**Kick-off: signalling officer for indoor use**

We are building a life-size humanoid upper body that gives traffic police signals with two arms, hands and a moving head, on a pedestal. The customer is a start-up that places them in road-safety centres and showrooms. It wants its first units in front of visitors this season and expects to change details as it learns. Plan for 30 a year.

What it has to do:
- Shoulders between 1.35 and 1.7 m above the floor; reach at least 500 mm from shoulder to fingertip.
- Hold 0.5 kg in each hand, typically a light baton with a 34 mm grip, with the arm level for as long as a signal lasts.
- Raise an arm from hanging to level in 1.5 s; close a hand in 1.2 s.
- Turn the head 50 degrees each way under a 1.1 kg helmet with optics.
- Wear bought police kit. The plate carrier closes at 368 x 204 mm.

Where it lives:
- Indoors and dry, on a 230 V socket, with 480 W for all its electrics.
- Under 80 kg, through a 900 mm door, and separable into loads of at most 60 kg.
- Free-standing: 120 N sideways at the shoulders must not tip it, even with both arms held out.
- Visitors stand close. No single fault may defeat the emergency stop. After a stop or power cut the upper arms stay up, and a forearm sinks at no more than 20 degrees a second.
- The customer's technician must be able to exchange a hand or a joint on site within an hour, with hand tools.

Money: 20,000 euros of parts and labour a unit, and at most 15,000 euros of tooling in all.

We have a general machine shop, printers, a paint booth and an electronics bench. Suppliers nearby do castings, mouldings, composites, extrusions, sheet metal, welding, gears, rubber and circuit boards.

---

## What a level arm asks for

The hard case is an arm held level with a baton. I allow 1.6 kg for the upper arm with its drives, 0.8 kg for the forearm and 0.35 kg for the hand. With links of 244, 136 and 110 mm to the elbow, wrist and knuckles, the shoulder carries 9.81 x (1.6 x 0.16 + 0.8 x 0.31 + 0.35 x 0.44 + 0.5 x 0.475) = about 9 N m. The elbow carries about 2.3 N m. Both must be continuous ratings, because a signal has no time limit.

The signals need the arm to swing forward, lift sideways, turn about its length and bend, and the palm to face the driver. That makes five axes an arm: shoulder pitch, shoulder lift, upper-arm twist, elbow and forearm twist. The head needs turn and nod.

## Arm drives: two sizes, eight units

Hobby-class bus servos are cheapest, but the strongest that fits a forearm is rated at 2 N m, too little even for the elbow. Planetary gearmotors have the torque. Half a degree of backlash, though, moves a fingertip at 571 mm by 5 mm, and a held signal would tremble. I choose strain-wave gears on frameless motors.

The small gear set, size 14, is rated at 7.7 N m, so it cannot hold the shoulder. Pitch and lift therefore use size 17 at 100 to 1. The motor's 0.25 N m gives 25 N m before losses; I rate the drive at 15 and let it peak at 35. Raising the arm with a 0.2 s ramp adds 0.3 kg m² x 7.9 rad/s² = 2.4 N m, plus the rotor's own inertia. Twist and elbow use size 14 at 80 to 1, rated at 6 N m and peaking at 15.

All eight drives share motor, rotor bearings, encoder rings, board and rear cover. That is 240 sets a year instead of four small orders, which the cost aim needs.

Each output runs in one crossed-roller bearing. At the pitch joint a level arm tilts it with about 11 N m. On a 42.1 mm roller circle that is 2 x 11 / 0.0421 = 520 N, against a rating of 8.36 kN. Lift and elbow also have a ball bearing opposite the drive. Hardened dowels in arc slots stop these four joints: 35 N m at 26.7 mm radius is 1.3 kN, or 104 MPa of shear in a 4 mm pin.

## Arms that stay up

The four shoulder drives have spring-applied brakes of 0.3 N m, which hold 30 N m at the joint against 9. Brakes at the twist and elbow would add weight where the shoulder must carry it. There a resistor for each arm brakes the motors instead. A level forearm asks 2.3 / 80 = 0.029 N m of the elbow's motor, or 0.24 A at 0.12 N m/A. At 20 degrees a second that motor gives 3.3 V, of which the drive's diodes take 1.4, so winding and resistor together may have 1.9 / 0.24 = 8 ohms. I take a resistor of 2.2 ohms and estimate 15 degrees a second for a sinking forearm. A single resistor for both arms would be cut off by an arm's blown fuse, so each sits on the motors' side of its own.

## Arm frame and wrist

Milled 6061 and 7075 aluminium rings and plates carry the drives, located by 3 mm dowels and diamond pins so that units interchange. Two laser-cut 4 mm side plates join shoulder and elbow. An arm held level to the side makes 5.3 N m at their outer windows, on 1,350 mm³ of section: 4 MPa. Held level forward, it bends the plates flatwise, to about 15 MPa.

The forearm twist is light work. A baton hanging 100 mm off the axis asks 0.5 N m, so a bus servo serves here. It turns a hub in two thin bearings that carry the hand's weight. The same unit turns the neck. A stronger servo nods the head: helmet, optics and head ask about 1.2 N m at 20 degrees, against 2 rated.

## Fingers too thin for servos

A finger link is 15 x 14 mm, and a micro bus servo measures 23 x 12 x 23 mm, so it does not fit in a finger. Five micro servos sit in each hand and wind tendons on 12 mm drums. An elastic cord, knotted in every link, opens each joint. Closing a finger turns its drum 280 degrees, which takes 0.93 s at 300 degrees a second.

## Skin without moulds

There are 26 different nylon shapes in covers, head, shells and hands. At only 2,000 euros a mould they would cost 52,000, over three times the tooling budget, and every change would cost again. I sinter them in PA12, with walls of about 2 mm on the arms and 2.5 mm on trunk and head. What visitors see is painted, except the fingers, which stay bare.

## Trunk and pedestal

A welded trunk frame would fix every bracket height on day one. A 60 x 60 slotted aluminium profile lets ribs and electronics tray slide. The bare chest is 336 x 190 mm, inside the carrier's 368 x 204.

The pedestal is a 110 mm square steel tube welded between laser-cut plates. It must stand unbolted, so its width follows from tipping. With levellers 700 mm apart and both arms held forward, (66 x 9.81 x 0.35 - 18) / 1.543 = 135 N tips it. At 500 mm the same weight would give only 93 N. The foot is 760 mm square with hollow sides and 12 mm thick. It also has holes for floor anchors.

## Power, cables and the stop

A sealed 24 V, 480 W supply sits on the foot. With every drive at its rating and full speed an arm draws 6.7 A. Two arms, 48 W of neck servos and 15 W for computer, fan and sound make about 16 A, or 390 W.

Cables outside the joints would catch on the clothes. Each arm's loom of two power wires and a CAN pair runs through the hollow drives instead, with a loop in each rear cover to spread the turn. Keyed plugs between drives let one be exchanged unopened.

The stop button has two contacts. Each opens one of two relays in series, and the controller watches both. A third relay drops with the first and connects the arms' braking resistors. The controller watches it too, and drops all three when one drops. Otherwise a first contact that sticks would leave the forearms unbraked, and a broken third coil would put 24 x 24 / 2.2 = 260 W into a 5 W resistor. The controller also stops when an arm's boards fall silent, as after a blown fuse. The computer stays on.

## Building and repairing it

The pedestal is welded and coated, then the spine goes on its waist block and flange. Ribs, tray and shoulder beam follow. Drives are built and tested on the bench, and each arm grows outward, closing a cover before the next link hides its screws. Wrist and hand form one bench-built module that comes out with one fork plate. Neck, head, shells and clothes come last. Four M8 bolts and two screw-on plugs separate torso from pedestal.

## Check against the brief

- Shoulder height: met, 1,543 mm, between 1,350 and 1,700. Reach: met, 571 mm against 500.
- 0.5 kg held level: met in torque, 9 of 15 N m and 2.3 of 6. Grip on the baton, also without power, is to be tested.
- Arm raised: met by calculation, 90 / 90 + 0.2 = about 1.2 s of 1.5. Hand closed: met by calculation, 0.93 s of 1.2.
- Head turn: met, 60 degrees each way against 50.
- Kit: met for the carrier, the bare chest fits inside it with 336 x 190 of 368 x 204 mm. Missed for the side pouches and baton: the pouches reach up to 252 mm from the middle, and a hanging forearm begins at about 185. They must move off the sides of the belt, and the customer has yet to be asked.
- Supply: met with every drive at its rating, about 390 of 480 W. The controller must slow moves that would take more.
- Mass: met. The budget is 66 kg; the pedestal works out at 51 kg instead of 45, so expect about 72 of 80.
- Door: met, 760 of 900 mm. Heaviest load: met, 51 of 60 kg.
- Tipping: met by calculation, 135 N against 120, even at 66 kg.
- Stop with a single fault: to be tested.
- Upper arms after a stop: met, 30 N m of brake against 9.
- Visitors close by: missed as long as a stopped arm can only be forced off a visitor. A moving arm isn't shown to be harmless either: it can press down with (35 + 9) / 0.571 = 77 N at the fingertip. Its push and blow must be measured, and torque and speed limited to suit.
- Sinking forearm: to be tested, estimated at 15 of 20 degrees a second. The resistor still works when that arm's own fuse has blown; the moment until the controller notices belongs to the test, as it does when the stop button's first contact sticks.
- Exchange within an hour: to be tested.
- Cost: not costed. Shared drives, servos at wrists and neck, sintered nylon and stock profile serve it; sintering also avoids moulds. Before release, parts and labour must be added up against 20,000 euros a unit, and fixtures against 15,000 of tooling.
- First units this season: not shown. Delivery times of gears, motors and bearings must be asked, and the brake release comes first.

A hazard and a trade-off remain. The shoulder brakes have no hand release, so a held arm must be pushed until they slip, at about 53 N on a stretched fingertip. Lifting a level arm off a visitor takes (30 + 9) / 0.571 = 68 N there, and more nearer the shoulder, so before the design is released each arm needs a way to free its brakes while the motors stay dead and someone carries the arm. What has to be worked out is a feed for the brake coils alone, since the loom's two power wires also feed the motors, and a source for it in a power cut. The model still lacks this brake release. Covers lap with open gaps, so it must stay indoors.

design.py (build123d, millimetres) builds the pieces and their assembly, and ends with product, the parts list, where each made piece names the folder of its shop programs. Part 1 of 6:

FILE: design.py
"""Traffic police humanoid torso: two five-axis arms with tendon hands and a two-axis neck, dressed, on a steel pedestal."""

import math
from collections import defaultdict, namedtuple
from contextlib import contextmanager
from functools import cache

from build123d import *


X, Y, Z = Vector(1, 0, 0), Vector(0, 1, 0), Vector(0, 0, 1)
LEFT, RIGHT = 1, -1  # the robot's own sides; its left is +x

# ---------------------------------------------------------------- skeleton
PLATE_Z = 900  # top of the pedestal
STAND_TURN = -23  # pedestal, flange and waist block against the chest
SHOULDER_X, SHOULDER_Z = 230, 1543  # where the pitch and lift axes cross
UPPER_ARM, FOREARM, PALM = 244, 136, 110
PITCH_FACE = 50  # from the pitch drive's output face to the lift axis
TWIST_FACE = 50  # from the twist drive's output face to the elbow axis
NOD_RISE = 34  # from the neck hub to the nod axis
PITCH_RANGE, LIFT_RANGE, TWIST_RANGE, ELBOW_RANGE, WRIST_RANGE = (-45, 180), (0, 150), (-90, 90), (0, 120), (-90, 90)
TURN_RANGE, NOD_RANGE, FINGER_RANGE = (-60, 60), (-20, 20), (0, 85)
OVERRUN = 3  # degrees from the controller's limits to the ends of the stop slots
Pose = namedtuple("Pose", "lift twist elbow wrist fingers thumb")
POSE = {LEFT: Pose(91, 0, 0, 0, 0, 0), RIGHT: Pose(84, 88, 81, 50, 51, 10)}
HEAD_TURN = 4
# ---------------------------------------------------------------- covers
# A row of a loft: its place along the axis, from and to across it both ways, and its fullness (2 is an ellipse).
WALL, SHELL_WALL, GAP = 2, 2.5, 1.5  # arm covers, torso and head shells, and room between covers that pass each other
LAND = 1  # where a cover's wall runs out at a slant, it ends this thick
CAP_D, CAP_T, CAP_HOLE, YOKE_CAP_SEAT, CHEEK_CAP_SEAT = 34, 1.8, 30, 52, 44.4
BARREL_R, BARREL_HALF, BARREL_NECK_R = 40, 40.5, 34  # round the lift drive
YOKE_COVER_HALF, YOKE_COVER_EDGE, YOKE_COVER_BRIDGE, YOKE_COVER_PASS = 53, 20, 37, 20.5
YOKE_COVER_FAR = (85, 6, 36)  # centre and radius of the circle that its side outline runs to
YOKE_COVER_DOME = [(36, 62), (56, 54.5), (66.5, 45)]  # along and from the arm: it rounds off toward the sleeve
SLEEVE_FROM, SLEEVE_TO = 67.5, 206.5
SLEEVE = [(60, -43.5, 43.5, -44, 43, 2.5), (110, -43, 43, -44, 43, 2.4), (160, -42, 42, -42, 41, 2.2), (215, -40, 40, -40, 40, 2)]
SLEEVE_FACET = [(SLEEVE_FROM, -42.5, 42.5, -33.5, 43, 2.6), (125, -50, 50, -50, 60, 2.6)]  # clears the chest when the arm hangs
SLEEVE_NOSE = ((186, 48), (SLEEVE_TO, 34))  # two points of the cone at the elbow end
PANEL_X, PANEL_SIZE, PANEL_SEAT, PANEL_TOP, PANEL_EDGE, SLEEVE_PAD = 116, (86, 40), 40, 48, 3, 33.5
KNUCKLE_R, KNUCKLE_HALF, KNUCKLE_EDGE, KNUCKLE_NECK_R, KNUCKLE_WALL, KNUCKLE_EYE = 35, 33.5, 15, 30, 1.8, 46
FOREARM_SHELL = [(-32, -45, 45, -44, 44, 4), (10, -45.5, 45.5, -44, 44, 3.6), (60, -44.5, 44.5, -42, 38.5, 2.7), (88, -42, 42, -40, 38, 2.35), (112, -38.5, 38.5, -37.5, 37.5, 2.1), (FOREARM - 1, -35.5, 35.5, -35.5, 35.5, 2)]
CHEEK_R, CHEEK_FAR, CHEEK_FACE, CHEEK_ROOT = 25, (110, -1, 48), 32.8, 19.5  # side outline of the fork's cheeks, their inner face and its end
SCOOP = [(0, 31.2), (31, 31.2), (49.5, 42.2), (160, 49)]  # along and from the upper arm, which it takes when the elbow is shut against its stop
WRIST_SEAM, SLEEVE_SEAM, PALM_SEAM, SEAM_GROOVE = 112, 190, 88, (0.8, 0.6)
CHEEK_LINES = [((12, 18.5), (WRIST_SEAM, 27)), ((12, -18.5), (WRIST_SEAM, -30))]  # from beside the cap to the wrist seam
YOKE_DRAIN = (3, 20, 46)  # in the underside of each cheek: diameter, along the arm, and from its middle
HAND = [(0, -35.5, 35.5, -35.5, 35.5, 2), (22, -35, 39, -37, 35, 2.15), (48, -34, 44, -37, 31, 2.5), (76, -26, 44, -34, 20, 2.8), (PALM - 8, -24, 42, -30, 12, 3.6)]  # right hand: thumb at +y, palm at -z
PALM_SLOPE, PALM_FLAT = ((32, -42), (72, -14)), (-16, -11)  # the face that falls from the cuff, and the palm at the wrist and the knuckles
PALM_SKEW = 25  # that face runs further on the thumb's side
FINGER_PITCH, FINGER_MIDDLE = 16.5, 9
FINGER_LINKS, FINGER_W, FINGER_T, FINGER_EDGE = (34, 25, 22), 15, 14, 4.5
TONGUE_W, TONGUE_PLAY, TENDON_HOLE, KNOT_D, KNOT_XS, FINGER_STOP = 6, 0.3, 1.6, 4, (16, 11.5, 15), 5
FINGER_PIN, FINGER_PIN_HOLES = 3, (2.95, 3.1)  # steel pins, and the reamed holes that they are pressed into and that turn on them
# The closing tendon cuts across each joint. The elastic cord wraps it, and is knotted in every link, stretched by 1.7: each joint has its own spring, all alike,
# whose torque grows faster than the tendon's lever, so a free finger curls evenly and a stopped one closes round what it holds.
TENDON_ZS = CLOSING_Z, TENDON_R = -3.6, 4.8
THUMB_AT, THUMB_DIP, THUMB_POST = (72, 44, -22), 20, (26, 18, 19)  # its socket: length, width, height

TORSO = [(1090, -118, 118, -76, 76, 2.5), (1170, -132, 132, -80, 80, 2.6), (1245, -146, 146, -87, 87, 2.7), (1400, -163, 163, -95, 95, 2.8), (1480, -168, 168, -90, 90, 2.8),
         (1545, -168, 168, -75, 75, 2.9), (1585, -163, 163, -56, 56, 3), (1606, -142, 142, -42, 42, 2.8), (1618, -100, 100, -34, 34, 2.4)]
TORSO_SPLIT, NECK_HOLE, ARM_HOLE, SHOULDER_PAD = 1245, 76, 76, (112, 134, 14)  # between chest and waist shells; openings; pads under the clothes

# Head, about the nod axis.
SKULL = [(-44, -42, 42, -60, 54, 2.3), (-34, -48, 48, -71, 57, 2.2), (-15, -57, 57, -76, 63, 2.2), (5, -64, 64, -76, 74, 2.3), (30, -68, 68, -76, 86, 2.4), (55, -71, 71, -79, 93, 2.4), (85, -72, 72, -77, 95, 2.2)]
CROWN, SKULL_SPLIT = 66, 90  # height of the dome over the last row, and the seam under the helmet
FEATURES = [(0, 21, 8, 8, 17), (0, 38, 6, 16, 10), (11, 17, 5, 5, 7), (0, -4, 15, 4, 8), (0, -13, 13, 4.5, 7), (0, -31, 17, 9, 4), (31, 44, 16, 9, -7), (28, 60, 22, 6, 2), (42, 18, 16, 15, 3)]  # nose, bridge, nostril, lips, chin, eye, brow, cheek: x, z, width, height, rise
EYE_X, EYE_Z = 31, 44
EAR_AT, EAR_SIZE, EAR_FLARE, EAR_LEAN = (70, 10, 20), (30, 48, 9), 22, 10

# ---------------------------------------------------------------- clothes and kit
CLOTH, TAPE, BINDING = 2, 0.8, 7
# A row of the vest's shoulders: x, half depth, where the arch springs, its top, and its fullness.
SHOULDERS = [(0, 100, 1450, 1630, 2.3), (60, 99, 1450, 1629, 2.3), (110, 94, 1465, 1623, 2.3), (150, 80, 1495, 1616, 2.3), (185, 68, 1525, 1610, 2.2), (225, 63, 1540, 1603, 2.2), (275, 60, 1543, 1596, 2.1)]
WAIST, WAIST_TOP, WAIST_BOTTOM = (182, 100, 3.3), 1290, 1160  # half width, half depth and fullness under the carrier
SKIRT = [(935, -197, 197, -110, 110, 2.6), (1030, -205, 205, -110, 110, 2.6), (1110, -193, 193, -104, 104, 2.9), (1150, -182, 182, -100, 100, 3.3), (WAIST_TOP, -182, 182, -100, 100, 3.3)]
ARMHOLE = [(264, 1640), (261, 1530), (238, 1440), (176, WAIST_TOP)]
NECKLINE = [(0, 1400), (52, 1490), (104, 1600), (108, 1660)]
HEM = [(0, 1010), (9, 1010), (14, 978), (34, 954), (85, 948), (150, 964), (230, 984)]
ZIP_HALF, ZIP_BOTTOM = 10, 974
UPPER_BAND, LOWER_BAND = (1452, 1502), (1014, 1066)
VEST_LOOPS = [((157, 188), (1506, 1526)), ((147, 180), (1432, 1449)), ((-180, -147), (1432, 1449))]  # from and to, across and up
CHEST_FLAP, RADIO_POCKET = [(-139, 1342), (-182, 1342), (-172, 1396), (-139, 1396)], [(146, 1294), (167, 1294), (180, 1366), (146, 1372)]
POCKET_X, POCKET_Z, POCKET_RISE = (66, 196), (997, 1143), 9
COLLAR = [(1550, -112, 112, -79, 70, 2.1), (1595, -110, 110, -79, 70, 2.1), (1625, -99, 99, -80, 70, 2.1), (1650, -79, 79, -83, 72, 2), (1674, -74, 74, -89, 75, 2.1), (1702, -78, 78, -91, 84, 2.1)]
COLLAR_TOP, COLLAR_TILT, KNIT, COLLAR_RIBS, BIB = 1680, 4, 3, 44, (138, 1440)
CARRIER = [(134, WAIST_BOTTOM), (137, 1403), (64, 1494)]  # half outline of a plate bag
BAG_FROM, BAG_TO = 6, 24  # its two faces, over the waist
STRAP = [(70, 1440), (52, 1492), (92, 1545), (116, 1600), (118, 1660), (166, 1660), (163, 1580), (152, 1500), (137, 1403)]
STRAP_EYE = [(126, 1528), (105, 1490), (127, 1470)]
ADMIN_POUCH, PATCH = (156, 24, 1342, 1442), (80, 50, 3, 1388)  # width, depth, from and to; width, height, thickness, middle
MAG_POUCH, MAG_PITCH = (76, 40, WAIST_BOTTOM, 1306), 79
SIDE_POUCH = {RIGHT: (46, 110, 1128, 1318), LEFT: (62, 100, 1138, 1276)}  # out from the belt, front to back, from and to
WEBBING, PEN_X, CORD_D = 25, -36, 2.5
ADMIN_TABS, BAG_SEAM_Z, BOTTOM_TAB, EYELET, ZIP_PULLS = (-60, -14, 12, 40), 1466, (28, 1120), (5, 10), (1196, 1172)  # tab: width and end; eyelet: bore and outside
BOX_SIZE = (42, 24, 168)
BATON_D, BATON_FOOT, BATON_LEAN, BATON_PARTS = 34, (218, -18, 1146), 5, (125, 58, 84, 11)  # grip, blue and red lens, cap
CLIP_LIGHT, CLIP_LIGHT_AT, CLIP_LIGHT_LEAN = (90, 31, 22), (-68, -99.8, 1516), (81, -2, 35)

# Helmet, optics and glasses, about the nod axis.
HELMET = [(20, -115, 115, -116, 130, 2.2), (45, -111, 111, -117, 127, 2.2), (64, -106, 106, -116, 124, 2.2), (76, -103, 103, -108, 122, 2.15), (95, -101, 101, -104, 120, 2.1)]
HELMET_DOME, HELMET_WALL = 93, 4
HELMET_RIM = [(-140, 64), (-62, 66), (-44, 58), (-28, 32), (-8, 25), (50, 26), (150, 46)]
RAIL = [(-68, 74), (-66, 102), (-30, 112), (50, 104), (78, 60), (58, 50), (40, 76)]
SHROUD = [(20, 72), (34, 92), (46, 104), (40, 122), (18, 146)]
MOUNT_W, ARM_W = 40, 31
OPTICS_AT, OPTICS_TILT, OPTICS_SPAN, OPTICS_D, OPTICS_L = (0, -134, 175), 47, 76, 53, 78
GLASSES_Y, GLASSES_Z, TEMPLE_X, LENS = -92, 43, (72.5, 76), (57, 32, 36)  # width, height, and from the middle to a lens's centre

# ---------------------------------------------------------------- fasteners
# Cap screws are of class 12.9 and the others 10.9; all that go into metal are set in medium threadlocker.
PITCH = {2: 0.4, 2.5: 0.45, 3: 0.5, 4: 0.7, 5: 0.8, 6: 1, 8: 1.25, 12: 1.75, 16: 2}
TAP_DRILL = {2: 1.6, 2.5: 2.05, 3: 2.5, 4: 3.3, 5: 4.2, 6: 5, 8: 6.8, 12: 10.2}
CLEARANCE = {2: 2.4, 2.2: 2.6, 2.5: 2.9, 2.9: 3.4, 3: 3.4, 4: 4.5, 5: 5.5, 6: 6.6, 8: 9}
COUNTERBORE = {2: 4.2, 2.2: 4.8, 2.5: 5.3, 2.9: 6.2, 3: 6.2, 4: 7.5}
PILOT = {2.2: 1.7, 2.9: 2.3}  # for tapping screws in nylon
CAP_HEAD = {2: (3.8, 1.5), 2.5: (4.5, 2), 3: (5.5, 2.5), 4: (7, 3), 5: (8.5, 4), 8: (13, 6)}  # ISO 4762: head, key
BUTTON_HEAD = {2.5: (4.7, 1.4, 1.5), 3: (5.7, 1.65, 2), 4: (7.6, 2.2, 2.5), 5: (9.5, 2.75, 3)}  # ISO 7380: head, height, key
PAN_HEAD = {2.2: (4.2, 1.83), 2.9: (5.5, 2.41)}
SUNK_HEAD = 2.24  # ISO 10642: head over thread
SHOULDER_PIN, STOP_PIN, STOP_PIN_L, STOP_PIN_OUT, SHOULDER_SLOT, STOP_SLOT = 4, 3, 10, 3.5, 4.6, 4  # hardened dowels, which take a drive's peak torque
DOWEL, DOWEL_L, DOWEL_IN = 3, 8, 4.5  # hardened dowels, which locate the arm's plates and carry their moments
DIAMOND_SHANK, DIAMOND_D, DIAMOND_LAND, DIAMOND_W = 4, 2.95, 1, 2.2  # the second dowel of a pair: its head bears on two lands, and takes up 0.07 each way in the holes' distance
PIN_PRESS = 0.02  # a dowel's hole is reamed so much under
PUNCH_HOLE = 2.8  # behind the pins in a motor housing: a punch passes it, and a pin does not
CLINCH_NUT = (5.4, 0.9, 7.9, 2)  # M4: shank and its length, body and its height
GROMMET = (15, 20, 25, 3, 2)  # bore, hole, flange, panel, thickness of a flange
EDGE = 0.3  # lead-in chamfer

# ---------------------------------------------------------------- drives, all
# z = 0 is a drive's output face, and its body lies below. A turned piece is a list of (diameter, from this z down); the last entry is its end.
Drive = namedtuple("Drive", "name stack brake rear_turn ratio rated peak speed")
SHOULDER_DRIVE = Drive("Shoulder", -43, 11, 0, 100, 15, 35, 90)  # stack: z of the stator's front; brake: its length
ELBOW_DRIVE = Drive("Elbow", -38, 0, 30, 80, 6, 15, 120)
MOTOR_D, STATOR_D, STATOR_BORE, STACK_L, WINDING_L, AIR_GAP, ROTOR_BORE, JOURNAL = 58, 50, 35, 8, 4, 0.6, 26, 12.01
GEAR_BORE, GEAR_SEAT = 11, 11.03  # wave generator and brake hub are pressed on the shaft's ends, up to the bearings' inner rings
# Wave washers: bore, outside, strip, height as it sits, and free. The rotor's gives 59 N, against 41 N of thrust from the wave generator at its peak; the wrist's gives 55 N.
WAVE_WASHER, WRIST_WASHER = (17, 20.6, 0.3, 0.7, 1), (30.4, 34, 0.3, 0.8, 1.1)
ROTOR_BEARING, IDLER_BEARING, WRIST_BEARING = (12, 14.9, 21, 5), (20, 23.8, 32, 7), (30, 33, 37, 4)  # 6801, 6804, 6706: bore, inner ring, outside, width
IDLER_SEAT = IDLER_BEARING[2] - 0.02  # N7
SHOULDER_BEARING, ELBOW_BEARING = (30, 42.1, 55, 10), (20, 27.7, 36, 8)  # crossed rollers: bore, rollers' circle, outside, width
SHOULDER_BEARING_Z, ELBOW_BEARING_Z = -16.5, -15.5
NIP = 0.2  # seats are so much shorter than a crossed roller bearing, so that the screws clamp its split outer ring
# A hub's journal is as long as the widest inner ring, so the flexspline lies flat on the hub's end face and shuts the ring in.
JOURNAL_PLAY = 0.02  # for the retaining compound that bonds the inner ring on the journal, against the hub's shoulder
BEARING_SEAL, TUBE_SEAL = (2.8, 1.2), (12, 3)  # width and depth of the crossed rollers' lip seal; outside and width of the lip seal on the wire tube
WIRE_TUBE_D, WIRE_TUBE_WALL, TUBE_BORE = 8, 1, 8.05
# From the stator's front; what lies behind the brake moves back by its length.
FRONT_BEARING_Z, WASHER_Z, HOUSING_REAR, SHIELD_FLOOR = 5, -15.5, -14.5, -16.5
REAR_BEARING_Z = WASHER_Z + WAVE_WASHER[3]
ROTOR_MAGNET_Z, BOARD_Z, SHIELD_REAR, OUTPUT_MAGNET_Z = -18.5, -20.8, -22, -23.5
ROTOR_MAGNET, OUTPUT_MAGNET = (11.06, 35, 1.5), (8.05, 12, 2)  # bore, outside, thickness
ROTOR_TRACK = (29, 0.9)  # bore and thickness of the 20-pole track on the rotor magnet's steel carrier
DRIVE_BOARD_D, DRIVE_BOARD_HOLE, BOARD_T = 50, 12.5, 1.6  # the board comes off over the output magnet
BRAKE_D, BRAKE_PCD, BRAKE_LEADS, LEAD_R, LEAD_ANGLES = 40, 33, (19.2, 2), 21.5, (260, 270, 280)
TAIL_R, TAIL_ANGLES = 20.3, (180, 123)  # where the two tails of the loom are soldered through the board: one comes in by the notch, the other leaves by the wire tube
TAIL_TURNS, TAIL_HOLE = (-14, -2.8, 6.8, 15), 1.6  # degrees from a tail's middle to its wires, of which the first two are thick; the hole for those
COVER_PCD, COVER_NOTCH = 54, (17.5, 14)  # where the notch begins, and its width
REAR_COVER = [(50.15, 1), (MOTOR_D, 0), (49.5, -1.5), (23, -6), (20, -7), (0, -14)], [(46.5, 1), (16, -4.5), (0, -14)]
MOTOR_INSIDE = [(18, 11), (21, 10), (48.5, 5), (STATOR_D + 0.05, 0), (0, HOUSING_REAR)]

SHOULDER_D, SHOULDER_OUT_PCD, SHOULDER_MOUNT_PCD, SHOULDER_STOP_R, RETAINER_PCD, FLEXSPLINE_PCD, CIRCULAR_SPLINE_PCD = 72, 40, 66, 26.7, 65, 22, 54
SHOULDER_MOUNT_Z, RETAINER_SLOT_TURN, RETAINER_KEY = -37.5, -15, 8  # one of the retainer's screws is so many degrees out of step, so it fits one way only
FLEXSPLINE_SCREWS = 10  # they carry the peak torque by friction
SHOULDER_HUB = [(29.98, 2), (48, 0), (35, -6), (SHOULDER_BEARING[0] - JOURNAL_PLAY, -6.5), (13.98, SHOULDER_BEARING_Z), (0, -18.5)], [(TUBE_BORE, 2), (0, -18.5)]
RETAINER = [(SHOULDER_D, -1), (54.95, -5.5 + NIP), (0, -6.5)], [(50, -1), (0, -6.5)]
SHOULDER_GEAR_HOUSING = [(SHOULDER_D, -5.5), (0, -34.5)], [(55, -5.5), (47, SHOULDER_BEARING_Z), (60, -24.5), (0, -34.5)]
SHOULDER_MOTOR_OUTSIDE = [(26, -32), (59.97, -33.5), (SHOULDER_D, -34.5), (MOTOR_D, SHOULDER_MOUNT_Z)]  # the spigots of both kinds of drive are set in flange sealant
FLEXSPLINE = [(35, SHOULDER_BEARING_Z), (43.2, -17.5), (0, -30)], [(14, SHOULDER_BEARING_Z), (42.2, -19.5), (0, -30)]
CIRCULAR_SPLINE = [(59.98, -24.5), (0, -30)], [(43.6, -24.5), (0, -30)]
WAVE_GENERATOR = [(15, -22.5), (41.8, -24.5), (14.5, -30), (0, -33)], [(TUBE_SEAL[0], -22.5), (GEAR_BORE, -25.5), (0, -33)]

# The mount's screws clamp motor housing, circular spline, sleeve and the bearing's outer ring against the gear housing's lip.
ELBOW_OUT_PCD, ELBOW_MOUNT_PCD, ELBOW_STOP_R, ELBOW_FLEXSPLINE_PCD, ELBOW_SPLINE_PCD, ELBOW_NOSE_D, ELBOW_PILOT = 27, 54, 19.5, 15.5, 44, 45, 34
ELBOW_MOUNT_Z, ELBOW_FLANGE_Z, ELBOW_SPLINE_Z, ELBOW_SPLINE_REAR = -20, -27.5, -22, -26.5
ELBOW_HUB = [(ELBOW_PILOT, 0), (23.5, -5), (ELBOW_BEARING[0] - JOURNAL_PLAY, -7.5), (10.98, ELBOW_BEARING_Z), (0, -17.2)], [(TUBE_BORE, 0), (0, -17.2)]
ELBOW_GEAR_HOUSING = ([(ELBOW_NOSE_D, -2), (MOTOR_D, ELBOW_MOUNT_Z), (0, ELBOW_FLANGE_Z)],
                      [(36, -2), (31, -5.5), (36, -7.5), (40.04, ELBOW_BEARING_Z + NIP), (50, ELBOW_SPLINE_Z + NIP), (0, ELBOW_FLANGE_Z)])
CLAMP_SLEEVE = [(40, ELBOW_BEARING_Z), (0, ELBOW_SPLINE_Z)], [(31, ELBOW_BEARING_Z), (37, -16.9), (0, ELBOW_SPLINE_Z)]
ELBOW_MOTOR_OUTSIDE, ELBOW_MOTOR_RECESS = [(49.97, ELBOW_SPLINE_REAR), (MOTOR_D, ELBOW_FLANGE_Z - NIP)], [(38, ELBOW_SPLINE_REAR)]
ELBOW_FLEXSPLINE = [(25, ELBOW_BEARING_Z), (36, -17.2), (0, ELBOW_SPLINE_REAR)], [(11, ELBOW_BEARING_Z), (35, -17.7), (0, ELBOW_SPLINE_REAR)]
ELBOW_CIRCULAR_SPLINE = [(49.98, ELBOW_SPLINE_Z), (0, ELBOW_SPLINE_REAR)], [(36.4, ELBOW_SPLINE_Z), (0, ELBOW_SPLINE_REAR)]
ELBOW_WAVE_GENERATOR = [(15, -20.7), (34.6, ELBOW_SPLINE_Z), (14.5, ELBOW_SPLINE_REAR), (0, -28)], [(TUBE_SEAL[0], -20.7), (GEAR_BORE, -23.7), (0, -28)]

# Wrists and neck: a bus servo under a hub in two thin bearings, which a wave washer sets against each other.
SERVO_SIZE, SERVO_AXIS, SERVO_FEET, HORN_D, HORN_T, HORN_PCD, HORN_SEAT = (40, 22, 36), 10, ((-5, 25), (-7, 7)), 20, 4.5, 14, (20.05, 1.5)
WRIST_BASE, WRIST_BEARING_ZS, WRIST_STOP_R, WRIST_OUT_PCD, WRIST_CABLE_R, PILLAR_L, PILLAR_AT = -64, (-12.5, -21), 24, 32, 11.4, 45, (15, 21)
WRIST_BALL, WRIST_SEAT, WRIST_CLIP_Z, WRIST_FLOOR, WRIST_END = 2, WRIST_BEARING[2] - 0.01, WRIST_BEARING_ZS[1] - WRIST_WASHER[3], -19.5, -25
CIRCLIP = (28.6, 1.5, 3.5, 5)  # DIN 471 30: groove, thickness, width at its back and over its lugs
HAND_LUG = (10, 3.2)  # the hand's stop: degrees each way, and width
WRIST_HUB = [(38, 0), (33, -8), (29.99, -8.5), (CIRCLIP[0], WRIST_CLIP_Z), (29.99, WRIST_CLIP_Z - 1.6), (0, WRIST_END)], [(26, 0), (6.05, WRIST_FLOOR), (0, WRIST_END)]
WRIST_HOUSING = [(56, -1), (61, -7), (42, -19), (0, -21)], [(39, -1), (WRIST_SEAT, -8.5), (35, WRIST_BEARING_ZS[0]), (WRIST_SEAT, WRIST_BEARING_ZS[1] + WRIST_BEARING[3]), (0, -21)]

# ---------------------------------------------------------------- arm frames, all
# x runs down the arm, y along the lift or elbow axis, z to the outside of the upper arm and the back of the forearm.
PLATE_T, SIDE_PLATE_T, FORK_T, SHEET_T, BEND_R = 8, 4, 5, 3, 3
SHOULDER_FOOT = [(62, PLATE_T), (0, 0)], [(18, PLATE_T), (30, 2.2), (0, 0)]
PLUG_WINDOW = (4, 14.5, 17)  # in the shoulder foot, beside the ring: from, to, and width
SHOULDER_RING_R, SHOULDER_RING_T, SHOULDER_RING_STEM, SHOULDER_RING_SCREWS, SHOULDER_RING_DOWELS = 37, 10, 29, 23, 12.5
PITCH_TURN = {LEFT: 195, RIGHT: 15}  # of a pitch drive on its plate
LIFT_FACE, YOKE_R, YOKE_END, YOKE_HALF, YOKE_SCREWS, BLOCK_DOWELS, YOKE_STEP, CABLE_GROOVE, CABLE_GROOVE_DEPTH = 41.5, 26, 56, 15, (50, 5), 11.5, 42, 7, 2
SHOULDER_SEAT, ELBOW_SEAT, ELBOW_PILOT_SEAT, IDLER_BORE, PLUG_BORE = MOTOR_D + 0.05, ELBOW_NOSE_D + 0.05, ELBOW_PILOT + 0.05, 28, 17
ARM_BLOCK_X, ARM_BLOCK_WINDOW, SIDE_FACE, SIDE_HALF, SIDE_SCREWS = (44, YOKE_END, 70), (16, 40), 31, 17, (64, 5)
SIDE_FROM, SIDE_WINDOWS, SIDE_WINDOW_W, TWIST_MOUNT_SCREWS, TWIST_MOUNT_DOWELS, TWIST_MOUNT_TOP, SLEEVE_SCREW_Y = 58, ((74, 93), (128, 162)), 17, 11.5, 5.1, 33, 9
ELBOW_FOOT = [(58, 7), (0, -1)], [(PLUG_BORE, 7), (ELBOW_PILOT_SEAT, 0), (0, -1)]
ELBOW_FACE, ELBOW_RING_R, ELBOW_RING_STEM, ELBOW_RING_SCREWS = 36, 30.5, 13.5, 8.5
FORK_FACE, FORK_R, FORK_END, FORK_HALF, FORK_DOWELS, IDLER_BOSS = 35, 22.3, 73, 10.5, 7.5, (38, 31)  # boss: diameter, inner face
FORK_SLOT, BULKHEAD_Z, BULKHEAD_CORNER, LINER_BOTTOM = (31, 49, 3, 10), (-21, 30), 9, -22  # slot: from, to, off the middle, width
BULKHEAD_HOLLOW = (30, 5.5)  # in its near edge, behind the scoop: radius and depth
LINER_FROM = 27.5  # the liner ends square beside the knuckle
SERVO_BOARD, SERVO_BOARD_SCREWS, SERVO_BOARD_Z, STANDOFF_L = (63, 42), ((-28, -13), (28, -13), (0, 17)), 8, 6
SERVO_SOCKETS = dict(loom=(0, -14), near=(17, -15), far=(-17, -15))  # near: the wrist or the neck's turn; far: the hand or the nod
LOOM_PLUGS, PLUG_TAPE = (21, 15.5, 5.5), 1  # a mated pair, and the pad of foam tape under it
PLUGS_AT = dict(shoulder=17.5, upper=106.5, elbow=(-5, 13))  # on the shoulder foot, a side plate and the elbow foot
YOKE_COVER_SCREWS, BARREL_SCREW_TURN, KNUCKLE_SCREW_TURN, KNUCKLE_SCREW, LINER_SCREW, FOREARM_SCREW_X, PANEL_SCREWS = (21.5, 120), 60, 60, (-32.8, -8), (44, -9.5), 59, 34

# ---------------------------------------------------------------- hands, inside, all
CUFF_D, CUFF_T, BED_T, BED_END, BED_RAILS, PALM_PLATE_Z, KNUCKLE_BLOCK = 64, 4, 5, 56, (50, (-13, 6)), (-8.5, -3.5), (96, 8.3)  # rails: their end, and from and to in z
MICRO_SERVO, MICRO_SERVO_Z, MICRO_AXIS, MICRO_EARS, MICRO_PITCH, MICRO_ROW = (23, 12), (-16, 6.8), 6, (27.8, 32.2, 2.5), 12.4, (41, 3)
DRUM_D, DRUM_GROOVE_D, DRUM_Z, DRUM_GROOVE_Z, SPLINE_D, SPLINE_TOP, DRUM_SEAT = 12, 10, (9.1, 15), 11.2, 4.8, 11.8, 13
GUIDE_T, GUIDE_TOP, GUIDE_NOTCH = 4, 14, 6  # the rib whose eyes keep the tendons level with the drums' grooves
FINGER_RUN, THUMB_RUN = (12, 11), (15.5, 0)  # a tendon from its drum to its turn at the guide: length, and degrees off the hand's axis
TENDON_BEND, KNUCKLE_TURN_X = 3.5, -11  # radius of a tendon's two turns in the frame, and where the second lies from its knuckle
HAND_SCREWS, HAND_BOSS_D, TENDON_D, ELASTIC_D, BED_GUSSETS = ((12, -21), (12, 21)), 9, 0.8, 1.2, (19, 26, (-16, 12))  # gussets: their end, their inner face, and from and to in z

# ---------------------------------------------------------------- pedestal and trunk
FOOT_SIZE, FOOT_T, FOOT_CORNER, LEVELLER_PITCH, LEVELLER_H = 760, 12, 30, 700, 28
FOOT_WAIST, FOOT_SWEEP, ANCHOR_D, ANCHOR_PITCH = 490, 380, 14, 580
COLUMN, COLUMN_WALL, COLUMN_CORNER = 110, 4, 8
TOP_SIZE, TOP_T, TOP_CORNER, TOP_HOLES = 290, 5, 12, (135, 130, 110)  # spare holes: at the corners, along the edges, further in
PLATE_EDGE = 0.4  # chamfer on every laser-cut edge of the foot and top plates
FLANGE_D, FLANGE_T, FLANGE_PCD = 195, 6, 160
WAIST_BLOCK, WAIST_BLOCK_H, WAIST_BLOCK_CORNER, WAIST_POCKET, WAIST_SCREWS = 88, 70, 2, (76, 60, 18), 36  # pocket: width, depth, corner
VENTS, VENT_PITCH, VENT_W, VENT_DEPTH, VENT_Z, GLAND_AT = 4, 15, 3, 8, (24, 58), (11, 20)
SPINE, SPINE_TOP, SLOT_AT, SLOT_MOUTH, SLOT_LIP, SLOT_ROOM, SPINE_CORE = 60, 1490, 15, 8.2, 2.1, (16.5, 9), 20  # profile 30 series, slot 8
BEAM_W, BEAM_SCREWS, SHOULDER_PLATE_HALF, DECK_Z, DECK_T, DECK_HALF, DECK_SCREWS, DECK_BOARD_X = 70, 25, 38, 1582, 5, 24, 15, -62
RIB_LEVELS, RIB_W, RIB_HALF, RIB_TAB, RIB_SCREW_X = (1160, 1285, 1455), 24, 60, 30, 49
TRAY_Z, TRAY_SIZE, TRAY_SCREW_Z = 1370, (246, 120), 33
POWER_BOARD, POWER_BOARD_HOLES, POWER_BOARD_X = (120, 100), (92, 90), 61
BRAKING_RESISTOR, BRAKING_RESISTORS_AT = (22, 10, 9), ((-18, -9), (-18, 9))  # one for each arm, on the power board
COMPUTER, COMPUTER_HOLES, COMPUTER_X = (85, 56), (58, 49), -54
FAN, FAN_T, FAN_PITCH, FAN_AT, SPEAKER_AT, SPEAKER_PITCH = 40, 10, 32, (0, 64, 1528), (0, -60, 1528), 42
SUPPLY, SUPPLY_Y, SUPPLY_HOLES, STOP_BOX, STOP_Z, STOP_HOLES = (262, 125, 44), 160, (248, 100), 68, 650, (20, 27)
NECK_FORK, NECK_FORK_W, NECK_FORK_R, HEAD_SHELF_Z, HEAD_SHELF_W, HEAD_BRACKET_W, HEAD_BRACKET_END, HEAD_SCREWS = 22.5, 52, 13, 42, 40, 52, 25, ((0, 18), (-12, 12))
NOD_SLEEVE, NOD_STOP_R = (3.2, 6, 5), 21  # the nod's second journal: bore, outside, length; where the heads of its two stop screws run
FEED_PLUG, STOP_PLUG = (24, 48), (15, 42)  # screw-on plugs, so that the torso comes off the pedestal with its cables: diameter, length
CAMERA_Y, FACE_THICK, SKULL_SCREWS = -55, 7, ((0, -62), (-52, 60), (52, 60))

# A loom is two PTFE wires of 0.75 mm2 and a CAN pair, loose in a braided sleeve. It is drawn as one line of a single wire's thickness, like each lead with several cores
LOOM_D, LEAD_D, FEED_D, STOP_CABLE_D = 1.6, 1.4, 8.5, 6  # loom; servo and motor leads; the feed, 2 x 2.5 mm2; the stop button's cable, 4 x AWG 22
POWER_SOCKETS = dict(stop=(-51, 30), feed=(-22, 43), left=(-3, 40), neck=(16, 40), right=(35, 40), computer=(-53, -10), link=(-51, -24), fan=(18, -43), speaker=(34, -43))

FLANGE_Z, SPINE_Z = PLATE_Z + FLANGE_T, PLATE_Z + FLANGE_T + WAIST_BLOCK_H
COLUMN_L = PLATE_Z - TOP_T - LEVELLER_H - FOOT_T
BEAM_HALF = SHOULDER_X - PITCH_FACE + SHOULDER_MOUNT_Z - PLATE_T
SHOULDER_RING_Y = LIFT_FACE + SHOULDER_MOUNT_Z  # from the ring's front face to the pitch axis
TWIST_X = UPPER_ARM - TWIST_FACE
TWIST_MOUNT_X = TWIST_X + ELBOW_MOUNT_Z
BULKHEAD_X = FOREARM + WRIST_BASE
NECK_Z = DECK_Z + DECK_T - WRIST_BASE
HORN_Z = SERVO_SIZE[2] + HORN_T
PITCH_PIN_TURN = {side: turn + RETAINER_SLOT_TURN + side * sum(PITCH_RANGE) / 2 for side, turn in PITCH_TURN.items()}
NECK_LEG_RISE = NOD_RISE - BEND_R - SHEET_T
NECK_LEG_LEAN = math.degrees(math.acos(NECK_FORK_R / math.hypot(NECK_FORK_W / 2, NECK_LEG_RISE)) - math.atan2(NECK_LEG_RISE, NECK_FORK_W / 2))
NOD_STOP_TURN = NECK_LEG_LEAN + NOD_RANGE[1] + OVERRUN - math.degrees(math.acos((NECK_FORK_R + CAP_HEAD[4][0] / 2) / NOD_STOP_R))

# ================================================================ helpers

def facing(origin, z_dir, x_dir=None):
    return Plane(origin, x_dir=x_dir, z_dir=z_dir).location


def mirrored(half):
    """A closed outline from its half at +x."""
    return [*half, *((-u, v) for u, v in reversed(half) if u)]


def outline(corners, radius=0, plane=Plane.XY):
    with BuildSketch(plane) as sketch:
        Polygon(*corners, align=None)
        if radius:
            fillet(sketch.vertices(), radius)
    return sketch.sketch


def prism(corners, plane, start, end, radius=0):
    """An outline drawn from start to end along the plane's normal."""
    return Solid.extrude(outline(corners, radius, plane.offset(start)).face(), plane.z_dir * (end - start))


def block(xs, ys, zs):
    return Solid.make_box(xs[1] - xs[0], ys[1] - ys[0], zs[1] - zs[0], Plane((xs[0], ys[0], zs[0])))


def rod(d, start, way, length):
    return Solid.make_cylinder(d / 2, length, Plane(start, z_dir=way))


def teardrop(near_r, far, plane=Plane.XY):
    """A circle about the origin, a second one (x, y, radius), and what their tangents enclose."""
    x, y, far_r = far
    heading, spread = math.atan2(y, x), math.acos((near_r - far_r) / math.hypot(x, y))
    up, down = (Vector(math.cos(heading + turn), math.sin(heading + turn)) for turn in (spread, -spread))
    with BuildSketch(plane) as sketch:
        Circle(near_r)
        with Locations((x, y)):
            Circle(far_r)
        Polygon(down * near_r, Vector(x, y) + down * far_r, Vector(x, y) + up * far_r, up * near_r, align=None)
    return sketch.sketch


def eased(rows, count):
    """Rows at even steps, on curves that pass through the given ones and never overshoot them."""
    steps = [math.hypot(b[0] - a[0], max(abs(v - u) for u, v in zip(a[1:], b[1:]))) for a, b in zip(rows, rows[1:])]
    rates = [[(v - u) / h for u, v in zip(a, b)] for a, b, h in zip(rows, rows[1:], steps)]
    slopes = [rates[0], *([2 * p * q / (p + q) if p * q > 0 else 0 for p, q in zip(a, b)] for a, b in zip(rates, rates[1:])), rates[-1]]
    out = []
    for i in range(count):
        s, k = i * sum(steps) / (count - 1), 0
        while k < len(steps) - 1 and s > steps[k]:
            s, k = s - steps[k], k + 1
        t, h = s / steps[k], steps[k]
        out.append([(1 + 2 * t) * (1 - t) ** 2 * a + t * (1 - t) ** 2 * h * p + t * t * (3 - 2 * t) * b + t * t * (t - 1) * h * q for a, b, p, q in zip(rows[k], rows[k + 1], slopes[k], slopes[k + 1])])
    return out


def grown(rows, by):
    """The rows of a surface that lies so far outside; inside, if negative."""
    def lean(k, i):
        a, b = rows[max(k - 1, 0)], rows[min(k + 1, len(rows) - 1)]
        return min(math.hypot(1, (b[i] - a[i]) / (b[0] - a[0])), 3)
    return [(row[0], *(row[i] + by * lean(k, i) * (-1) ** i for i in range(1, 5)), row[5]) for k, row in enumerate(rows)]


def domed(rows, height):
    """The rows, closed by a dome over the last one."""
    h, u0, u1, v0, v1, n = rows[-1]
    u, v = (u0 + u1) / 2, (v0 + v1) / 2
    shares = [(math.sin(math.radians(a)), math.cos(math.radians(a))) for a in (15, 30, 45, 60, 72, 84)]
    return [*rows, *((h + height * s, u + (u0 - u) * c, u + (u1 - u) * c, v + (v0 - v) * c, v + (v1 - v) * c, 2 + (n - 2) * c) for s, c in shares)]


def oval_point(row, angle):
    h, u0, u1, v0, v1, n = row
    c, s = math.cos(math.radians(angle)), math.sin(math.radians(angle))
    reach = (abs(c) ** n + abs(s) ** n) ** (-1 / n)
    return Vector((u0 + u1 + (u1 - u0) * reach * c) / 2, (v0 + v1 + (v1 - v0) * reach * s) / 2, h)


def loop(points):
    return Wire([Edge.make_spline(points, periodic=True, parameters=list(range(len(points) + 1)))])


def oval(row, plane=Plane.XY):
    return loop([plane.from_local_coords(oval_point(row, 45 + 15 * k)) for k in range(24)])


def lofted(rows, plane=Plane.XY, count=12):
    """A smooth solid through the rows, along the plane's normal."""
    return Solid.make_loft([oval(row, plane) for row in (eased(rows, count) if len(rows) > 2 else rows)])


def room(rows, wall, plane=Plane.XY, ends=(-1, 1), count=12):
    """The hollow of a loft. Each end is moved along the axis: outward leaves it open, inward leaves a floor."""
    inner = grown(rows, -wall)
    return lofted([(inner[0][0] + ends[0], *inner[0][1:]), *inner[1:-1], (inner[-1][0] + ends[1], *inner[-1][1:])], plane, count)


FRONT = Plane.XZ  # seen from the front: x across, z up; its normal points to -y
SIDE = Plane.YZ  # seen from the left: y across, z up; its normal is +x
FAR = 400  # beyond every piece


def polar(r, angle, z=0):
    return Vector(r * math.cos(math.radians(angle)), r * math.sin(math.radians(angle)), z)


def circle_of(count, d, z, first=0):
    return [polar(d / 2, first + 360 * k / count, z) for k in range(count)]


def grid(xs, ys, zs):
    return [Vector(x, y, z) for x in xs for y in ys for z in zs]


def both(size):
    return -size, size


def stepped(steps, inside=False):
    """The corners (r, z) down one side of a turned piece, with a lead-in on each outer corner."""
    lean, corners = (EDGE if inside else -EDGE), []
    sizes = [d for d, _ in steps[:-1]]
    for k, ((d, top), (_, bottom)) in enumerate(zip(steps, steps[1:])):
        groove = lambda j: 0 <= 2 * j - k < len(sizes) and sizes[2 * j - k] == d and steps[j][1] - steps[j + 1][1] < 2  # a circlip's, whose edges stay sharp
        free = [not 0 <= j < len(sizes) or ((sizes[j] - d) / lean > 5 and not groove(j)) for j in (k - 1, k + 1)]
        corners += [(d / 2 + lean, top), (d / 2, top - EDGE)] if free[0] else [(d / 2, top)]
        corners += [(d / 2, bottom + EDGE), (d / 2 + lean, bottom)] if free[1] else [(d / 2, bottom)]
    return corners


def section(outside, inside):
    return outline(stepped(outside) + stepped(inside, True)[::-1], plane=FRONT)


def moved_by(steps, dz):
    return [(d, z + dz) for d, z in steps]


# A group of like holes. spots lie on the face that they enter; thread and tap: size and depth of a thread; recess: diameter and depth of a counterbore; sink: diameter of a countersink.
Holes = namedtuple("Holes", "spots way d depth through thread tap recess sink reamed", defaults=(True, 0, 0, (0, 0), 0, False))


def tapped(size, spots, way, engaged):
    tap = round(engaged + 1.5 * PITCH[size] + 0.1, 1)
    return Holes(spots, way, TAP_DRILL[size], round(tap + 1.5 * PITCH[size] + 0.1, 1), False, size, tap)


def tapped_through(size, spots, way, thick):
    return Holes(spots, way, TAP_DRILL[size], thick, True, size, thick)


def clear(size, spots, way, thick, bored=0, sunk=False, below=0):
    """below: how far under the face a countersunk head lies."""
    return Holes(spots, way, CLEARANCE[size], thick, recess=(COUNTERBORE[size], bored) if bored else (0, 0), sink=SUNK_HEAD * size * sunk + 2 * below)


def pin_holes(d, spots, way, thick):
    return Holes(spots, way, d - PIN_PRESS, thick, reamed=True)


def dowel_seats(name, spots, way, thick=0):
    """Holes that a round dowel and, at a second spot, a diamond pin are pressed into; blind, if no thickness is given."""
    return {f"{kind} {name}": Holes([spot], way, d - PIN_PRESS, thick or DOWEL_IN + 1, bool(thick), reamed=True) for kind, d, spot in zip(("dowel", "diamond"), (DOWEL, DIAMOND_SHANK), spots)}


def dowel_holes(spots, way, thick=0):
    """Holes that slide over dowels."""
    return Holes(spots, way, DOWEL, thick or DOWEL_L - DOWEL_IN + 1, bool(thick), reamed=True)


def drill(*groups):
    """Cuts groups of holes in the part that is being built."""
    for holes in groups:
        with Locations(*(facing(spot, -holes.way) for spot in holes.spots)):
            for d, depth in ((holes.d, holes.depth), (holes.thread, holes.tap), holes.recess):
                if d:
                    Cylinder(d / 2, depth, align=(Align.CENTER, Align.CENTER, Align.MAX), mode=Mode.SUBTRACT)
            if holes.sink:
                Cone(holes.d / 2, holes.sink / 2, (holes.sink - holes.d) / 2, align=(Align.CENTER, Align.CENTER, Align.MAX), mode=Mode.SUBTRACT)


def arc_slot(r, middle, half, width, plane):
    with BuildSketch(plane) as slot:
        SlotArc(Edge.make_three_point_arc(*(polar(r, middle + turn) for turn in (-half, 0, half))), width)
    return slot.sketch


def stop_slot(r, middle, half, z, width=STOP_SLOT):
    """The arc that a stop pin runs in, so many degrees each way."""
    return arc_slot(r, middle, half + OVERRUN, width, Plane.XY.offset(z))


def half_of(span):
    return (span[1] - span[0]) / 2


def middle_of(span):
    return (span[0] + span[1]) / 2



SHOULDER_HUB_HOLES = dict(output=tapped_through(4, circle_of(6, SHOULDER_OUT_PCD, 0), -Z, 6), flexspline=tapped(3, circle_of(FLEXSPLINE_SCREWS, FLEXSPLINE_PCD, SHOULDER_BEARING_Z), Z, 5))
RETAINER_TURNS = [turn + RETAINER_KEY * (turn == 180) for turn in range(0, 360, 45)]
RETAINER_HOLES = dict(housing=clear(2.5, [polar(RETAINER_PCD / 2, turn, -1) for turn in RETAINER_TURNS], -Z, 4.5 - NIP, 2.6))
SHOULDER_GEAR_HOUSING_HOLES = dict(retainer=tapped(2.5, [polar(RETAINER_PCD / 2, turn, -5.5) for turn in RETAINER_TURNS], -Z, 4.1), spline=tapped(3, circle_of(6, CIRCULAR_SPLINE_PCD, -24.5), Z, 4.5),
                                   mount=tapped(3, circle_of(6, SHOULDER_MOUNT_PCD, -34.5, 30), Z, 5), motor=tapped(2.5, circle_of(2, SHOULDER_MOUNT_PCD, -34.5), Z, 5))
SHOULDER_MOTOR_HOUSING_HOLES = dict(mount=clear(3, circle_of(6, SHOULDER_MOUNT_PCD, -34.5, 30), -Z, 3), gear=clear(2.5, circle_of(2, SHOULDER_MOUNT_PCD, -34.5), -Z, 3),
                                    cover=tapped(2, circle_of(4, COVER_PCD, SHOULDER_DRIVE.stack + HOUSING_REAR, 45), Z, 5))
FLEXSPLINE_HOLES = clear(3, circle_of(FLEXSPLINE_SCREWS, FLEXSPLINE_PCD, -19.5), Z, 3)
CIRCULAR_SPLINE_HOLES = clear(3, circle_of(6, CIRCULAR_SPLINE_PCD, -30), Z, 5.5)
BRAKE_HOLES = clear(2, circle_of(3, BRAKE_PCD, -SHOULDER_DRIVE.brake, 30), Z, SHOULDER_DRIVE.brake, 2.2)
ELBOW_HUB_HOLES = dict(output=tapped_through(3, circle_of(6, ELBOW_OUT_PCD, 0, 30), -Z, 5), flexspline=tapped(2.5, circle_of(8, ELBOW_FLEXSPLINE_PCD, ELBOW_BEARING_Z), Z, 5.8))
ELBOW_FLEXSPLINE_HOLES = clear(2.5, circle_of(8, ELBOW_FLEXSPLINE_PCD, -17.7), Z, 2.2)
ELBOW_SPLINE_HOLES = dowel_holes(circle_of(2, ELBOW_SPLINE_PCD, ELBOW_SPLINE_REAR, 30), Z, ELBOW_SPLINE_Z - ELBOW_SPLINE_REAR)
ELBOW_GEAR_HOUSING_HOLES = dict(mount=Holes(circle_of(6, ELBOW_MOUNT_PCD, ELBOW_FLANGE_Z), Z, 2.7, ELBOW_MOUNT_Z - ELBOW_FLANGE_Z), motor=clear(2, circle_of(2, ELBOW_MOUNT_PCD, ELBOW_FLANGE_Z, 90), Z, ELBOW_MOUNT_Z - ELBOW_FLANGE_Z))

ELBOW_MOTOR_HOUSING_HOLES = dict(mount=tapped(2.5, circle_of(6, ELBOW_MOUNT_PCD, ELBOW_FLANGE_Z - NIP), -Z, 4.9), gear=tapped(2, circle_of(2, ELBOW_MOUNT_PCD, ELBOW_FLANGE_Z - NIP, 90), -Z, 4.3),
                                 **dowel_seats("spline", ELBOW_SPLINE_HOLES.spots, -Z), punch=Holes(ELBOW_SPLINE_HOLES.spots, -Z, PUNCH_HOLE, ELBOW_SPLINE_REAR - ELBOW_DRIVE.stack - FRONT_BEARING_Z),
                                 cover=tapped(2, circle_of(4, COVER_PCD, ELBOW_DRIVE.stack + HOUSING_REAR, 45 + ELBOW_DRIVE.rear_turn), Z, 5))
REAR_COVER_HOLES = dict(housing=clear(2, circle_of(4, COVER_PCD, -1.5, 45), Z, 1.5))
WRIST_HUB_HOLES = dict(output=tapped(3, circle_of(4, WRIST_OUT_PCD, 0, 45), -Z, 5), horn=clear(3, circle_of(4, HORN_PCD, WRIST_END, 45), Z, WRIST_FLOOR - WRIST_END),
                       cable=Holes([Vector(-WRIST_CABLE_R, 0, WRIST_END)], Z, 3, WRIST_FLOOR - WRIST_END))
WRIST_HOUSING_HOLES = dict(pillars=tapped(4, grid(both(PILLAR_AT[0]), both(PILLAR_AT[1]), [-19]), Z, 8))
SERVO_HOLES, SERVO_AXLE_HOLE = tapped(2.5, grid(*SERVO_FEET, [0]), Z, 5), tapped(3, [Vector()], Z, 4)
HORN_HOLES = tapped_through(3, circle_of(4, HORN_PCD, HORN_Z, 45), -Z, HORN_T)


def from_behind(holes):
    """Through holes as a screw from the other face meets them."""
    return holes._replace(spots=[spot + holes.way * holes.depth for spot in holes.spots], way=-holes.way)


def shield_holes(drive):
    holes = dict(cover=clear(2, circle_of(4, COVER_PCD, SHIELD_REAR - drive.brake, 45), Z, HOUSING_REAR - SHIELD_REAR + drive.brake),
                 leads=Holes([polar(LEAD_R, angle, HOUSING_REAR + 1.5) for angle in LEAD_ANGLES], -Z, 2.5, 3.5))
    return holes | (dict(brake=tapped_through(2, circle_of(3, BRAKE_PCD, HOUSING_REAR + 1.5, 30), -Z, 3.5)) if drive.brake else {})


def shoulder_mount_holes(thick, turn=0):
    """For a shoulder drive on a plate that lies from z = 0 up: its screws come from below, and two screw heads clock it."""
    return dict(mount=clear(3, circle_of(6, SHOULDER_MOUNT_PCD, 0, 30 + turn), Z, thick), clock=Holes(circle_of(2, SHOULDER_MOUNT_PCD, thick, turn), -Z, 4.7, thick))


def elbow_mount_holes(turn=0):
    return dict(mount=clear(2.5, circle_of(6, ELBOW_MOUNT_PCD, PLATE_T, turn), -Z, PLATE_T, 2.6), clock=Holes(circle_of(2, ELBOW_MOUNT_PCD, PLATE_T, 90 + turn), -Z, 4, PLATE_T))


def servo_seat_holes(thick):
    """For a bus servo and its pillars on a plate that lies from z = 0 down. The pillars float in their holes until the horn has centred the hub."""
    return dict(servo=clear(2.5, grid(*SERVO_FEET, [-thick]), Z, thick, sunk=True), pillars=clear(4, grid(both(PILLAR_AT[0]), both(PILLAR_AT[1]), [-thick]), Z, thick))


# Plates lie in their own xy plane.
SHOULDER_FOOT_HOLES = dict(hub=clear(4, circle_of(6, SHOULDER_OUT_PCD, PLATE_T), -Z, PLATE_T, 4), ring=clear(6, grid([SHOULDER_RING_T / 2 - SHOULDER_RING_Y], both(SHOULDER_RING_SCREWS), [0]), Z, PLATE_T, sunk=True),
                           stop=pin_holes(SHOULDER_PIN, [polar(SHOULDER_STOP_R, turn) for turn in PITCH_PIN_TURN.values()], Z, PLATE_T),  # one for a left arm, one for a right
                           **dowel_seats("ring", grid([SHOULDER_RING_T / 2 - SHOULDER_RING_Y], both(SHOULDER_RING_DOWELS), [PLATE_T]), -Z, PLATE_T - SHOULDER_FOOT[1][1][1]))
SHOULDER_RING_HOLES = shoulder_mount_holes(SHOULDER_RING_T) | dict(foot=tapped(6, grid([PLATE_T - PITCH_FACE], both(SHOULDER_RING_SCREWS), [SHOULDER_RING_T / 2]), X, 8),
                                                                   dowel=dowel_holes(grid([PLATE_T - PITCH_FACE], both(SHOULDER_RING_DOWELS), [SHOULDER_RING_T / 2]), X), **{
    name: tapped(2.5, [polar(SHOULDER_RING_R, turn, SHOULDER_RING_T - SHOULDER_RING_Y)], -polar(1, turn), 4.5) for name, turn in (("top", BARREL_SCREW_TURN), ("bottom", -BARREL_SCREW_TURN))})


def block_holes(screws, thick):
    """Of a plate that lies on the arm block."""
    x, apart = screws
    return dict(block=clear(4, grid([x], both(apart), [thick]), -Z, thick, sunk=True), dowel=dowel_holes(grid([x], both(BLOCK_DOWELS), [thick]), -Z, thick))


YOKE_HOLES = block_holes(YOKE_SCREWS, PLATE_T) | dict(cover=tapped_through(2.5, [polar(YOKE_COVER_SCREWS[0], turn, PLATE_T) for turn in both(YOKE_COVER_SCREWS[1])], -Z, PLATE_T))
DRIVEN_YOKE_HOLES = YOKE_HOLES | block_holes(YOKE_SCREWS, PLATE_T - CABLE_GROOVE_DEPTH) | dict(
    hub=clear(4, circle_of(6, SHOULDER_OUT_PCD, PLATE_T, 30), -Z, PLATE_T, 4), stop=pin_holes(SHOULDER_PIN, [polar(SHOULDER_STOP_R, turn) for turn in both(half_of(PITCH_RANGE) - half_of(LIFT_RANGE))], Z, PLATE_T))
ARM_BLOCK_HOLES = {title: holes for name, (x, z), y, engaged in (("yoke", YOKE_SCREWS, LIFT_FACE, 10), ("side", SIDE_SCREWS, SIDE_FACE, 6)) for side in both(1) for title, holes in (
    (f"{name} {side}", tapped(4, grid([x], [side * y], both(z)), -side * Y, engaged)), *dowel_seats(f"{name} {side}", grid([x], [side * y], both(BLOCK_DOWELS)), -side * Y).items())}
SIDE_PLATE_HOLES = block_holes(SIDE_SCREWS, SIDE_PLATE_T) | {"mount": clear(4, grid([TWIST_MOUNT_X + PLATE_T / 2], both(TWIST_MOUNT_SCREWS), [SIDE_PLATE_T]), -Z, SIDE_PLATE_T, sunk=True),
                                                             "dowel mount": dowel_holes(grid([TWIST_MOUNT_X + PLATE_T / 2], both(TWIST_MOUNT_DOWELS), [SIDE_PLATE_T]), -Z, SIDE_PLATE_T)}
TWIST_MOUNT_HOLES = elbow_mount_holes() | {f"side {side}": tapped(4, grid([side * SIDE_FACE], both(TWIST_MOUNT_SCREWS), [PLATE_T / 2]), -side * X, 6) for side in both(1)} | dict(
    sleeve=tapped(3, grid(both(SLEEVE_SCREW_Y), [TWIST_MOUNT_TOP], [PLATE_T / 2]), -Y, 5)) | {
    title: holes for side in both(1) for title, holes in dowel_seats(side, grid([side * SIDE_FACE], both(TWIST_MOUNT_DOWELS), [PLATE_T / 2]), -side * X).items()}
ELBOW_RING_Y = ELBOW_FACE + ELBOW_MOUNT_Z
ELBOW_FOOT_HOLES = dict(hub=clear(3, circle_of(6, ELBOW_OUT_PCD, 7, 30), -Z, 8, 3.5), ring=clear(5, grid([ELBOW_RING_Y + PLATE_T / 2], both(ELBOW_RING_SCREWS), [-1]), Z, 8, sunk=True, below=1),
                        stop=pin_holes(STOP_PIN, [polar(ELBOW_STOP_R, 180, -1)], Z, 8), **dowel_seats("ring", [Vector(ELBOW_RING_Y + PLATE_T / 2, 0, 7)], -Z, 8))
ELBOW_RING_HOLES = elbow_mount_holes(-ELBOW_DRIVE.rear_turn) | dict(foot=tapped(5, grid([7 - TWIST_FACE], both(ELBOW_RING_SCREWS), [PLATE_T / 2]), X, 9), dowel=dowel_holes([Vector(7 - TWIST_FACE, 0, PLATE_T / 2)], X),
                                                                    cover=tapped(2.5, [polar(ELBOW_RING_R, -KNUCKLE_SCREW_TURN, PLATE_T / 2)], -polar(1, -KNUCKLE_SCREW_TURN), 4.2))


def fork_holes(side):
    """side: +1 on the driven plate, whose y is the forearm's -z; -1 on the idler plate."""
    return dict(bulkhead=clear(4, [Vector(BULKHEAD_X - PLATE_T / 2, 0, FORK_T)], -Z, FORK_T, sunk=True), dowel=dowel_holes(grid([BULKHEAD_X - PLATE_T / 2], both(FORK_DOWELS), [FORK_T]), -Z, FORK_T),
                liner=clear(2.2, [Vector(LINER_SCREW[0], -side * LINER_SCREW[1], FORK_T)], -Z, FORK_T), cover=tapped_through(2.5, [Vector(FOREARM_SCREW_X, 0, FORK_T)], -Z, FORK_T))


ELBOW_PIN_TURN = half_of(TWIST_RANGE) - half_of(ELBOW_RANGE) + math.degrees((STOP_SLOT - STOP_PIN) / 2 / ELBOW_STOP_R)  # two pins cut the slot down to the elbow's range, and take up its play
DRIVEN_FORK_HOLES = fork_holes(1) | dict(hub=clear(3, circle_of(6, ELBOW_OUT_PCD, FORK_T, 30), -Z, FORK_T, sunk=True),
                                         stop=pin_holes(STOP_PIN, [polar(ELBOW_STOP_R, turn, FORK_T) for turn in both(ELBOW_PIN_TURN)], -Z, FORK_T))
IDLER_FORK_HOLES = fork_holes(-1)
BULKHEAD_HOLES = servo_seat_holes(PLATE_T) | {f"fork {side}": tapped(4, [Vector(0, side * FORK_FACE, -PLATE_T / 2)], -side * Y, 7) for side in both(1)} | {
    title: holes for side in both(1) for title, holes in dowel_seats(side, grid(both(FORK_DOWELS), [side * FORK_FACE], [-PLATE_T / 2]), -side * Y).items()} | dict(
    board=tapped_through(2.5, [Vector(SERVO_BOARD_Z - y, x, -PLATE_T) for x, y in SERVO_BOARD_SCREWS], Z, PLATE_T))
SERVO_BOARD_HOLES = Holes([Vector(x, y, BOARD_T) for x, y in SERVO_BOARD_SCREWS], -Z, 2.7, BOARD_T)
POWER_BOARD_SCREWS = Holes(grid(both(POWER_BOARD_HOLES[0] / 2), both(POWER_BOARD_HOLES[1] / 2), [BOARD_T]), -Z, 2.7, BOARD_T)
COMPUTER_SCREWS = Holes(grid((COMPUTER[0] / 2 - 3.5, COMPUTER[0] / 2 - 3.5 - COMPUTER_HOLES[0]), both(COMPUTER_HOLES[1] / 2), [BOARD_T]), -Z, 2.7, BOARD_T)

GROMMET_WELL = GROMMET[2] + 1  # leaves a web of a grommet's panel in the waist block and in the beam
FOOT_HOLES = dict(levellers=tapped_through(12, grid(both(LEVELLER_PITCH / 2), both(LEVELLER_PITCH / 2), [FOOT_T]), -Z, FOOT_T),
                  supply=tapped_through(4, grid(both(SUPPLY_HOLES[0] / 2), [SUPPLY_Y + y for y in both(SUPPLY_HOLES[1] / 2)], [FOOT_T]), -Z, FOOT_T),
                  earth=tapped_through(5, [Vector(-COLUMN, COLUMN / 2, FOOT_T)], -Z, FOOT_T))
ANCHOR_HOLES = Holes(grid(both(ANCHOR_PITCH / 2), both(ANCHOR_PITCH / 2), [FOOT_T]), -Z, ANCHOR_D, FOOT_T)
COLUMN_HOLES = dict(stop=tapped_through(4, [Vector(side * STOP_HOLES[0], COLUMN / 2, STOP_Z - LEVELLER_H - FOOT_T + side * STOP_HOLES[1]) for side in both(1)], -Y, COLUMN_WALL))
TOP_PLATE_HOLES = dict(flange=clear(8, circle_of(4, FLANGE_PCD, TOP_T), -Z, TOP_T), rim=Holes(grid(both(TOP_HOLES[0]), both(TOP_HOLES[0]), [TOP_T]) + circle_of(4, 2 * TOP_HOLES[1], TOP_T), -Z, 5, TOP_T),
                       spare=Holes(grid(both(TOP_HOLES[2]), both(TOP_HOLES[2]), [TOP_T]), -Z, 7, TOP_T))
FLANGE_HOLES = dict(plate=clear(8, circle_of(4, FLANGE_PCD, FLANGE_T), -Z, FLANGE_T), block=clear(6, grid(both(WAIST_SCREWS), both(WAIST_SCREWS), [0]), Z, FLANGE_T, sunk=True))
